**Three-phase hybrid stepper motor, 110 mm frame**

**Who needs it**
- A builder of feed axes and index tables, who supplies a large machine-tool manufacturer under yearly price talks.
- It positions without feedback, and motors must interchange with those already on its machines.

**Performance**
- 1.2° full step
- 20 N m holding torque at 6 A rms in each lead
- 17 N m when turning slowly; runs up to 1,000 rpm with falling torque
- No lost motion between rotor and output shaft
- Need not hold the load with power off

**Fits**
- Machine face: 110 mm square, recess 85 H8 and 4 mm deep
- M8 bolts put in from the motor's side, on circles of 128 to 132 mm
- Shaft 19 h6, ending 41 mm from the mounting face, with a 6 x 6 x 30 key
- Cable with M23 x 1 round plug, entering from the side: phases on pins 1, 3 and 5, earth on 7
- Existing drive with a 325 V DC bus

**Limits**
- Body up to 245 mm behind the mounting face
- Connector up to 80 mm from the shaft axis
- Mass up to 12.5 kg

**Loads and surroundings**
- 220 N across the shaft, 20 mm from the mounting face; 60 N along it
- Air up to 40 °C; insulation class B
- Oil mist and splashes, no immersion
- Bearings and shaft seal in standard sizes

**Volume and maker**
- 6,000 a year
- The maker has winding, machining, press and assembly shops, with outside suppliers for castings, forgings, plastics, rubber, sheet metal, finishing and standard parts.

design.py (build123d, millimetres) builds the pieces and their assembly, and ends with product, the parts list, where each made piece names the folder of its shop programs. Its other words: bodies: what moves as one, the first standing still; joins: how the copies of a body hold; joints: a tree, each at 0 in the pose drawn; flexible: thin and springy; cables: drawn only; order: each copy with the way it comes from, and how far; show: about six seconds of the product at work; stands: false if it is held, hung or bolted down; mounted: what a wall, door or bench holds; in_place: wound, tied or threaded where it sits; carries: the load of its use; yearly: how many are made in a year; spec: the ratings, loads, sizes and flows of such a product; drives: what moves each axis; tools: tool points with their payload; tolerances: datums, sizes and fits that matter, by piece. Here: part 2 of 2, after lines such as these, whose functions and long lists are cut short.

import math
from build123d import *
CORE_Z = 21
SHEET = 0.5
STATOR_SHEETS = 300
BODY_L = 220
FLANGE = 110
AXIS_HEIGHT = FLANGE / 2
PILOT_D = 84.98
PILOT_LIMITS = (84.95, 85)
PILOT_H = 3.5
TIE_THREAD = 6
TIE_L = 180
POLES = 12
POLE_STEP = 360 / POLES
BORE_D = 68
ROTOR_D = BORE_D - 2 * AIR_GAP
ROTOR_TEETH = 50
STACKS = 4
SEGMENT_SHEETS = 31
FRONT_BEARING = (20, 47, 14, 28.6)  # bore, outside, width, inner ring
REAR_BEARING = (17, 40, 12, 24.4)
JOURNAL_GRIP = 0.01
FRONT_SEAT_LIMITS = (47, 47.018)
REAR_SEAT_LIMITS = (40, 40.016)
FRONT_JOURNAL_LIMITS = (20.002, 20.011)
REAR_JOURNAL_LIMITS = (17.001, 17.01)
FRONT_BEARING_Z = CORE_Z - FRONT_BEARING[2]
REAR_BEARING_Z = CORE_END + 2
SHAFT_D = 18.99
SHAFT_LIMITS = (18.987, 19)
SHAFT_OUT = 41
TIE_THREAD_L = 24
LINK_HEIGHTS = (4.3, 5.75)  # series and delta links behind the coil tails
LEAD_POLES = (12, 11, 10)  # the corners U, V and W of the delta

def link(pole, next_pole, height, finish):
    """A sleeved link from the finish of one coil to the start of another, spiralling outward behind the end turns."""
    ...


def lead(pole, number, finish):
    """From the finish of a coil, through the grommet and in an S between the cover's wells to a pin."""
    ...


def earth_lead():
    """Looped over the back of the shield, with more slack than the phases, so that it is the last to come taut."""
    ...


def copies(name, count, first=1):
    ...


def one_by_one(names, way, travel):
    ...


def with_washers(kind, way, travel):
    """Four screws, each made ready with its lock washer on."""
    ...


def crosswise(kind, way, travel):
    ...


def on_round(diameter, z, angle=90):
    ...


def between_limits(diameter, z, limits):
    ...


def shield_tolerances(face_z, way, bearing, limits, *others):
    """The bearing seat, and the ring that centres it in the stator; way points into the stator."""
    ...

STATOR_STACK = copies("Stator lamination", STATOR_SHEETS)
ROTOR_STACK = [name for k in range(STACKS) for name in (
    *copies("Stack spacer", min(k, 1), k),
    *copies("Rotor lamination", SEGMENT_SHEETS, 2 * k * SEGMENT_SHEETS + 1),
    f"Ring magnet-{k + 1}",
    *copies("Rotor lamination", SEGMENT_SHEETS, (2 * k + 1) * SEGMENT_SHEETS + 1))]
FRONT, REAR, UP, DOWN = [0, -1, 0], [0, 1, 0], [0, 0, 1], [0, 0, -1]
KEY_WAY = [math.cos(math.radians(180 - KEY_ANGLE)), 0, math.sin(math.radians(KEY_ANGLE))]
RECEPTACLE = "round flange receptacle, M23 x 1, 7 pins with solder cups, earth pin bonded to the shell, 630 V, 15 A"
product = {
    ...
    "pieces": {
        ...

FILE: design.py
        "Tie screw": {"bought": f"socket head tie screw M6 x {TIE_L}, class 12.9, partly threaded", "material": "alloy steel", "finish": "blackened steel", "grams": 43,
                      "threads": [{"male": True, "d": TIE_THREAD, "pitch": 1, "from": [0, 0, TIE_THREAD_L - TIE_L], "to": [0, 0, -TIE_L]}]},
        "Tie lock washer": {"bought": "spring lock washer M6, DIN 7980, square section, 6.1 x 9.9 x 1.6", "material": "spring steel", "finish": "blackened steel", "grams": 0.5},
        "Cover screw": {"bought": "ISO4762 M4x10", "finish": "blackened steel"},
        "Cover lock washer": {"bought": "spring lock washer M4, DIN 7980, square section, 4.1 x 7 x 1.2", "material": "spring steel", "finish": "zinc steel", "grams": 0.2},
        "Earth terminal": {"bought": "bare crimp ring terminal M4, 0.5-1.5 mm2", "material": "copper, tinned", "finish": "tin", "grams": 0.8},
        "Earth lock washer": {"bought": "spring lock washer M4, DIN 7980, square section, 4.1 x 7 x 1.2", "material": "spring steel", "finish": "zinc steel", "grams": 0.2},
        "Earth screw": {"bought": "ISO7045 M4x8", "finish": "zinc steel"},
        "Receptacle shell": {"bought": RECEPTACLE, "material": "zinc alloy", "finish": "black paint", "grams": 30},
        "Receptacle insert": {"bought": RECEPTACLE, "material": "PBT-GF30 V0", "finish": "black plastic", "grams": 3.5},
        "Receptacle pin": {"bought": RECEPTACLE, "material": "brass, silver plated", "finish": "silver", "grams": 0.5},
        "Connector O-ring": {"bought": "ORING 18x1.5", "material": "rubber NBR", "finish": "black rubber"},
        "Connector screw": {"bought": "ISO7045 M3x8", "finish": "nickel"},
        "Connector lock washer": {"bought": "spring lock washer M3, DIN 7980, square section, 3.1 x 5.6 x 1", "material": "spring steel", "finish": "zinc steel", "grams": 0.1},
    },
    "bodies": {
        "frame": ["Front shield-1"],
        "rotor": ["Shaft-1", *ROTOR_STACK, "Spacer bush-1", "Parallel key-1", "Front bearing inner ring-1", "Rear bearing inner ring-1"],
    },
    "joins": [
        *[[a, b, "weld"] for a, b in zip(STATOR_STACK[1:], STATOR_STACK)],
        # the varnish of the wound stator bonds its insulation all along the core; one sheet is listed for each
        *[[f"Slot liner-{k}", STATOR_STACK[STATOR_SHEETS // 2], "glue"] for k in range(1, POLES + 1)],
        *[[f"Slot wedge-{k}", f"Slot liner-{k}", "glue"] for k in range(1, POLES + 1)],
        ["End insulator-1", STATOR_STACK[0], "glue"],
        ["End insulator-2", STATOR_STACK[-1], "glue"],
        *[[coil_name, f"End insulator-{k}", "linked"] for coil_name in copies("Coil", POLES) for k in (1, 2)],
        # every sheet of the rotor is bonded to its neighbours and to the shaft; one in each segment is listed with the shaft
        *[[a, b, "glue"] for a, b in zip([*ROTOR_STACK, "Spacer bush-1"], ["Shaft-1", *ROTOR_STACK])],
        *[[name, "Shaft-1", "glue"] for name in copies("Rotor lamination", 2 * STACKS * SEGMENT_SHEETS)[SEGMENT_SHEETS // 2::SEGMENT_SHEETS]],
        ["Front bearing inner ring-1", "Shaft-1", "press"],
        ["Rear bearing inner ring-1", "Shaft-1", "press"],
        ["Parallel key-1", "Shaft-1", "press"],
        ["Shaft seal-1", "Front shield-1", "press"],
        ["Circlip-1", "Front shield-1", "snap"],
        ["Lead grommet-1", "Rear shield-1", "snap"],
    ],
    "joints": [{"name": "shaft", "type": "hinge", "on": "frame", "moves": "rotor", "at": [0, 0, AXIS_HEIGHT], "axis": FRONT}],
    "drives": [{"joint": "shaft", "by": ["Stator lamination-1", "Rotor lamination-1"], "rated": 17, "peak": 20, "speed": 6000, "brake": False}],
    "tools": [{"on": "Shaft-1", "at": [0, -20, AXIS_HEIGHT], "payload_kg": 22}],
    # Supply: a three-phase stepper drive outside the motor, 325 V DC bus, 6 A in each lead, on pins 1 (U), 3 (V) and 5 (W).
    # That drive has the mains fuse and the overcurrent trip, and the machine's stop button cuts it. The motor has no brake, encoder, sensor or board.
    # Phases of 1.24 ohm, in delta: A = poles 1, 4, 7, 10; C = poles 2, 5, 8, 11; B = poles 3, 6, 9, 12. Leads are 1 mm2.
    # Earth: pin 7 to its own screw on the rear shield; from there by bare faces and screw seats to stator, front shield and cover.
    "cables": [
        *[link(pole, pole + 3, LINK_HEIGHTS[0], ("blue plastic", "red plastic", "yellow plastic")[pole % 3]) for pole in range(1, 10)],
        link(10, 2, LINK_HEIGHTS[1], "white plastic"),
        link(11, 3, LINK_HEIGHTS[1], "white plastic"),
        link(12, 1, LINK_HEIGHTS[0], "white plastic"),
        *map(lead, LEAD_POLES, (1, 3, 5), ("red plastic", "yellow plastic", "blue plastic")),
        earth_lead(),
    ],
    "tolerances": {
        "Front shield": shield_tolerances(CORE_Z, 1, FRONT_BEARING, FRONT_SEAT_LIMITS, between_limits(PILOT_D, -PILOT_H / 2, PILOT_LIMITS)),
        "Rear shield": shield_tolerances(0, -1, REAR_BEARING, REAR_SEAT_LIMITS),
        "Stator lamination": {"features": [{"at": on_round(BORE_D, SHEET / 2, POLE_STEP), "size": "H6"}]},
        "Rotor lamination": {"features": [{"at": on_round(ROTOR_D, SHEET / 2, 90 / ROTOR_TEETH), "size": "h6"}]},
        "Shaft": {"features": [between_limits(SHAFT_D, -SHAFT_OUT / 2, SHAFT_LIMITS),
                               between_limits(FRONT_BEARING[0] + JOURNAL_GRIP, FRONT_BEARING_Z + FRONT_BEARING[2] / 2, FRONT_JOURNAL_LIMITS),
                               between_limits(REAR_BEARING[0] + JOURNAL_GRIP, REAR_BEARING_Z + REAR_BEARING[2] / 2, REAR_JOURNAL_LIMITS)]},
    },
    "order": [
        # the core is pressed and gauged to its length +-0.25 before welding, with sheets added or left out
        # its end faces are masked for the varnish where the shields sit; the bore is honed last, once the varnish has cured
        {"group": "stator", "steps": [
            {"put": STATOR_STACK[:1]},
            *one_by_one(STATOR_STACK[1:], REAR, 3),
            {"put": copies("Slot liner", POLES), "from": REAR, "travel": 160},
            {"put": ["End insulator-1"], "from": FRONT, "travel": 10},
            {"put": ["End insulator-2"], "from": REAR, "travel": 10},
            {"put": copies("Coil", POLES), "in_place": "wound"},
            {"put": copies("Slot wedge", POLES), "from": REAR, "travel": 170},
        ]},
        {"group": "front end", "steps": [
            {"put": ["Front shield-1"]},
            {"put": ["Front bearing inner ring-1", "Front bearing outer ring-1"], "from": FRONT, "travel": 30},
            {"put": ["Circlip-1"], "from": FRONT, "travel": 15},
        ]},
        # each segment is gauged from the collar to +-0.25, with sheets added or left out; the bonded teeth are ground to 0.01 run-out on the journals
        # a comb in the tooth gaps lines the segments up while the adhesive cures; both bearings are pressed by their inner rings
        {"group": "rotor", "steps": [
            {"put": ["Shaft-1"]},
            *one_by_one([*ROTOR_STACK, "Spacer bush-1"], REAR, 165),
            {"put": ["Rear bearing inner ring-1", "Rear bearing outer ring-1"], "from": REAR, "travel": 20},
            {"put": ["@front end"], "from": FRONT, "travel": 70},
        ]},
        *with_washers("Tie", REAR, TIE_L + 5),
        *with_washers("Cover", FRONT, 15),
        *with_washers("Connector", DOWN, 15),
        {"group": "earth", "steps": [{"put": ["Earth screw-1"]}, *one_by_one(["Earth lock washer-1", "Earth terminal-1"], FRONT, 15)]},
        {"put": ["Rear shield-1"]},
        {"put": ["Lead grommet-1"], "from": REAR, "travel": 10},
        *one_by_one(["Shim-1", "Wave washer-1"], FRONT, 25),
        {"put": ["@stator"], "from": FRONT, "travel": 20},
        {"put": ["@rotor"], "from": FRONT, "travel": 190},
        # tightened to 5 N m; the closed motor is then magnetised along its axis
        *crosswise("Tie", FRONT, TIE_L + 15),
        {"put": ["Shaft seal-1"], "from": FRONT, "travel": 50},
        {"put": ["@earth"], "from": REAR, "travel": 15},
        {"put": ["Rear cover-1"], "from": REAR, "travel": 15},
        *crosswise("Cover", REAR, 40),
        {"put": ["Connector O-ring-1"], "from": UP, "travel": 15},
        {"put": ["Receptacle shell-1", "Receptacle insert-1", *copies("Receptacle pin", 7)], "from": UP, "travel": 20},
        *crosswise("Connector", UP, 30),
        {"put": ["Parallel key-1"], "from": KEY_WAY, "travel": 10},
    ],
    "show": [
        *[{"move": {"shaft": 1.2 * step}, "seconds": 0.2} for step in range(1, 6)],
        {"move": {"shaft": 90}, "seconds": 1},
        {"move": {"shaft": 810}, "seconds": 2.5, "steady": True},
        {"move": {"shaft": 0}, "seconds": 2},
    ],
    "carries": [{"on": ["Shaft-1"], "newtons": 220}],
    "stands": False,
    "mounted": ["Front shield-1"],
    "spec": {
        "size": [FLANGE, SHAFT_OUT + BODY_L, None], "grams": 11000, "volts": 325,
        "mates": [["Front shield-1", "PCD 132"]],
        "loads": [{"on": "Shaft-1", "newtons": 220, "way": [0, 0, -1], "at": [0, -20, AXIS_HEIGHT]},
                  {"on": "Shaft-1", "newtons": 60, "way": REAR, "at": [0, -SHAFT_OUT, AXIS_HEIGHT]},
                  {"joint": "shaft", "newton_metres": 20}],
    },
}
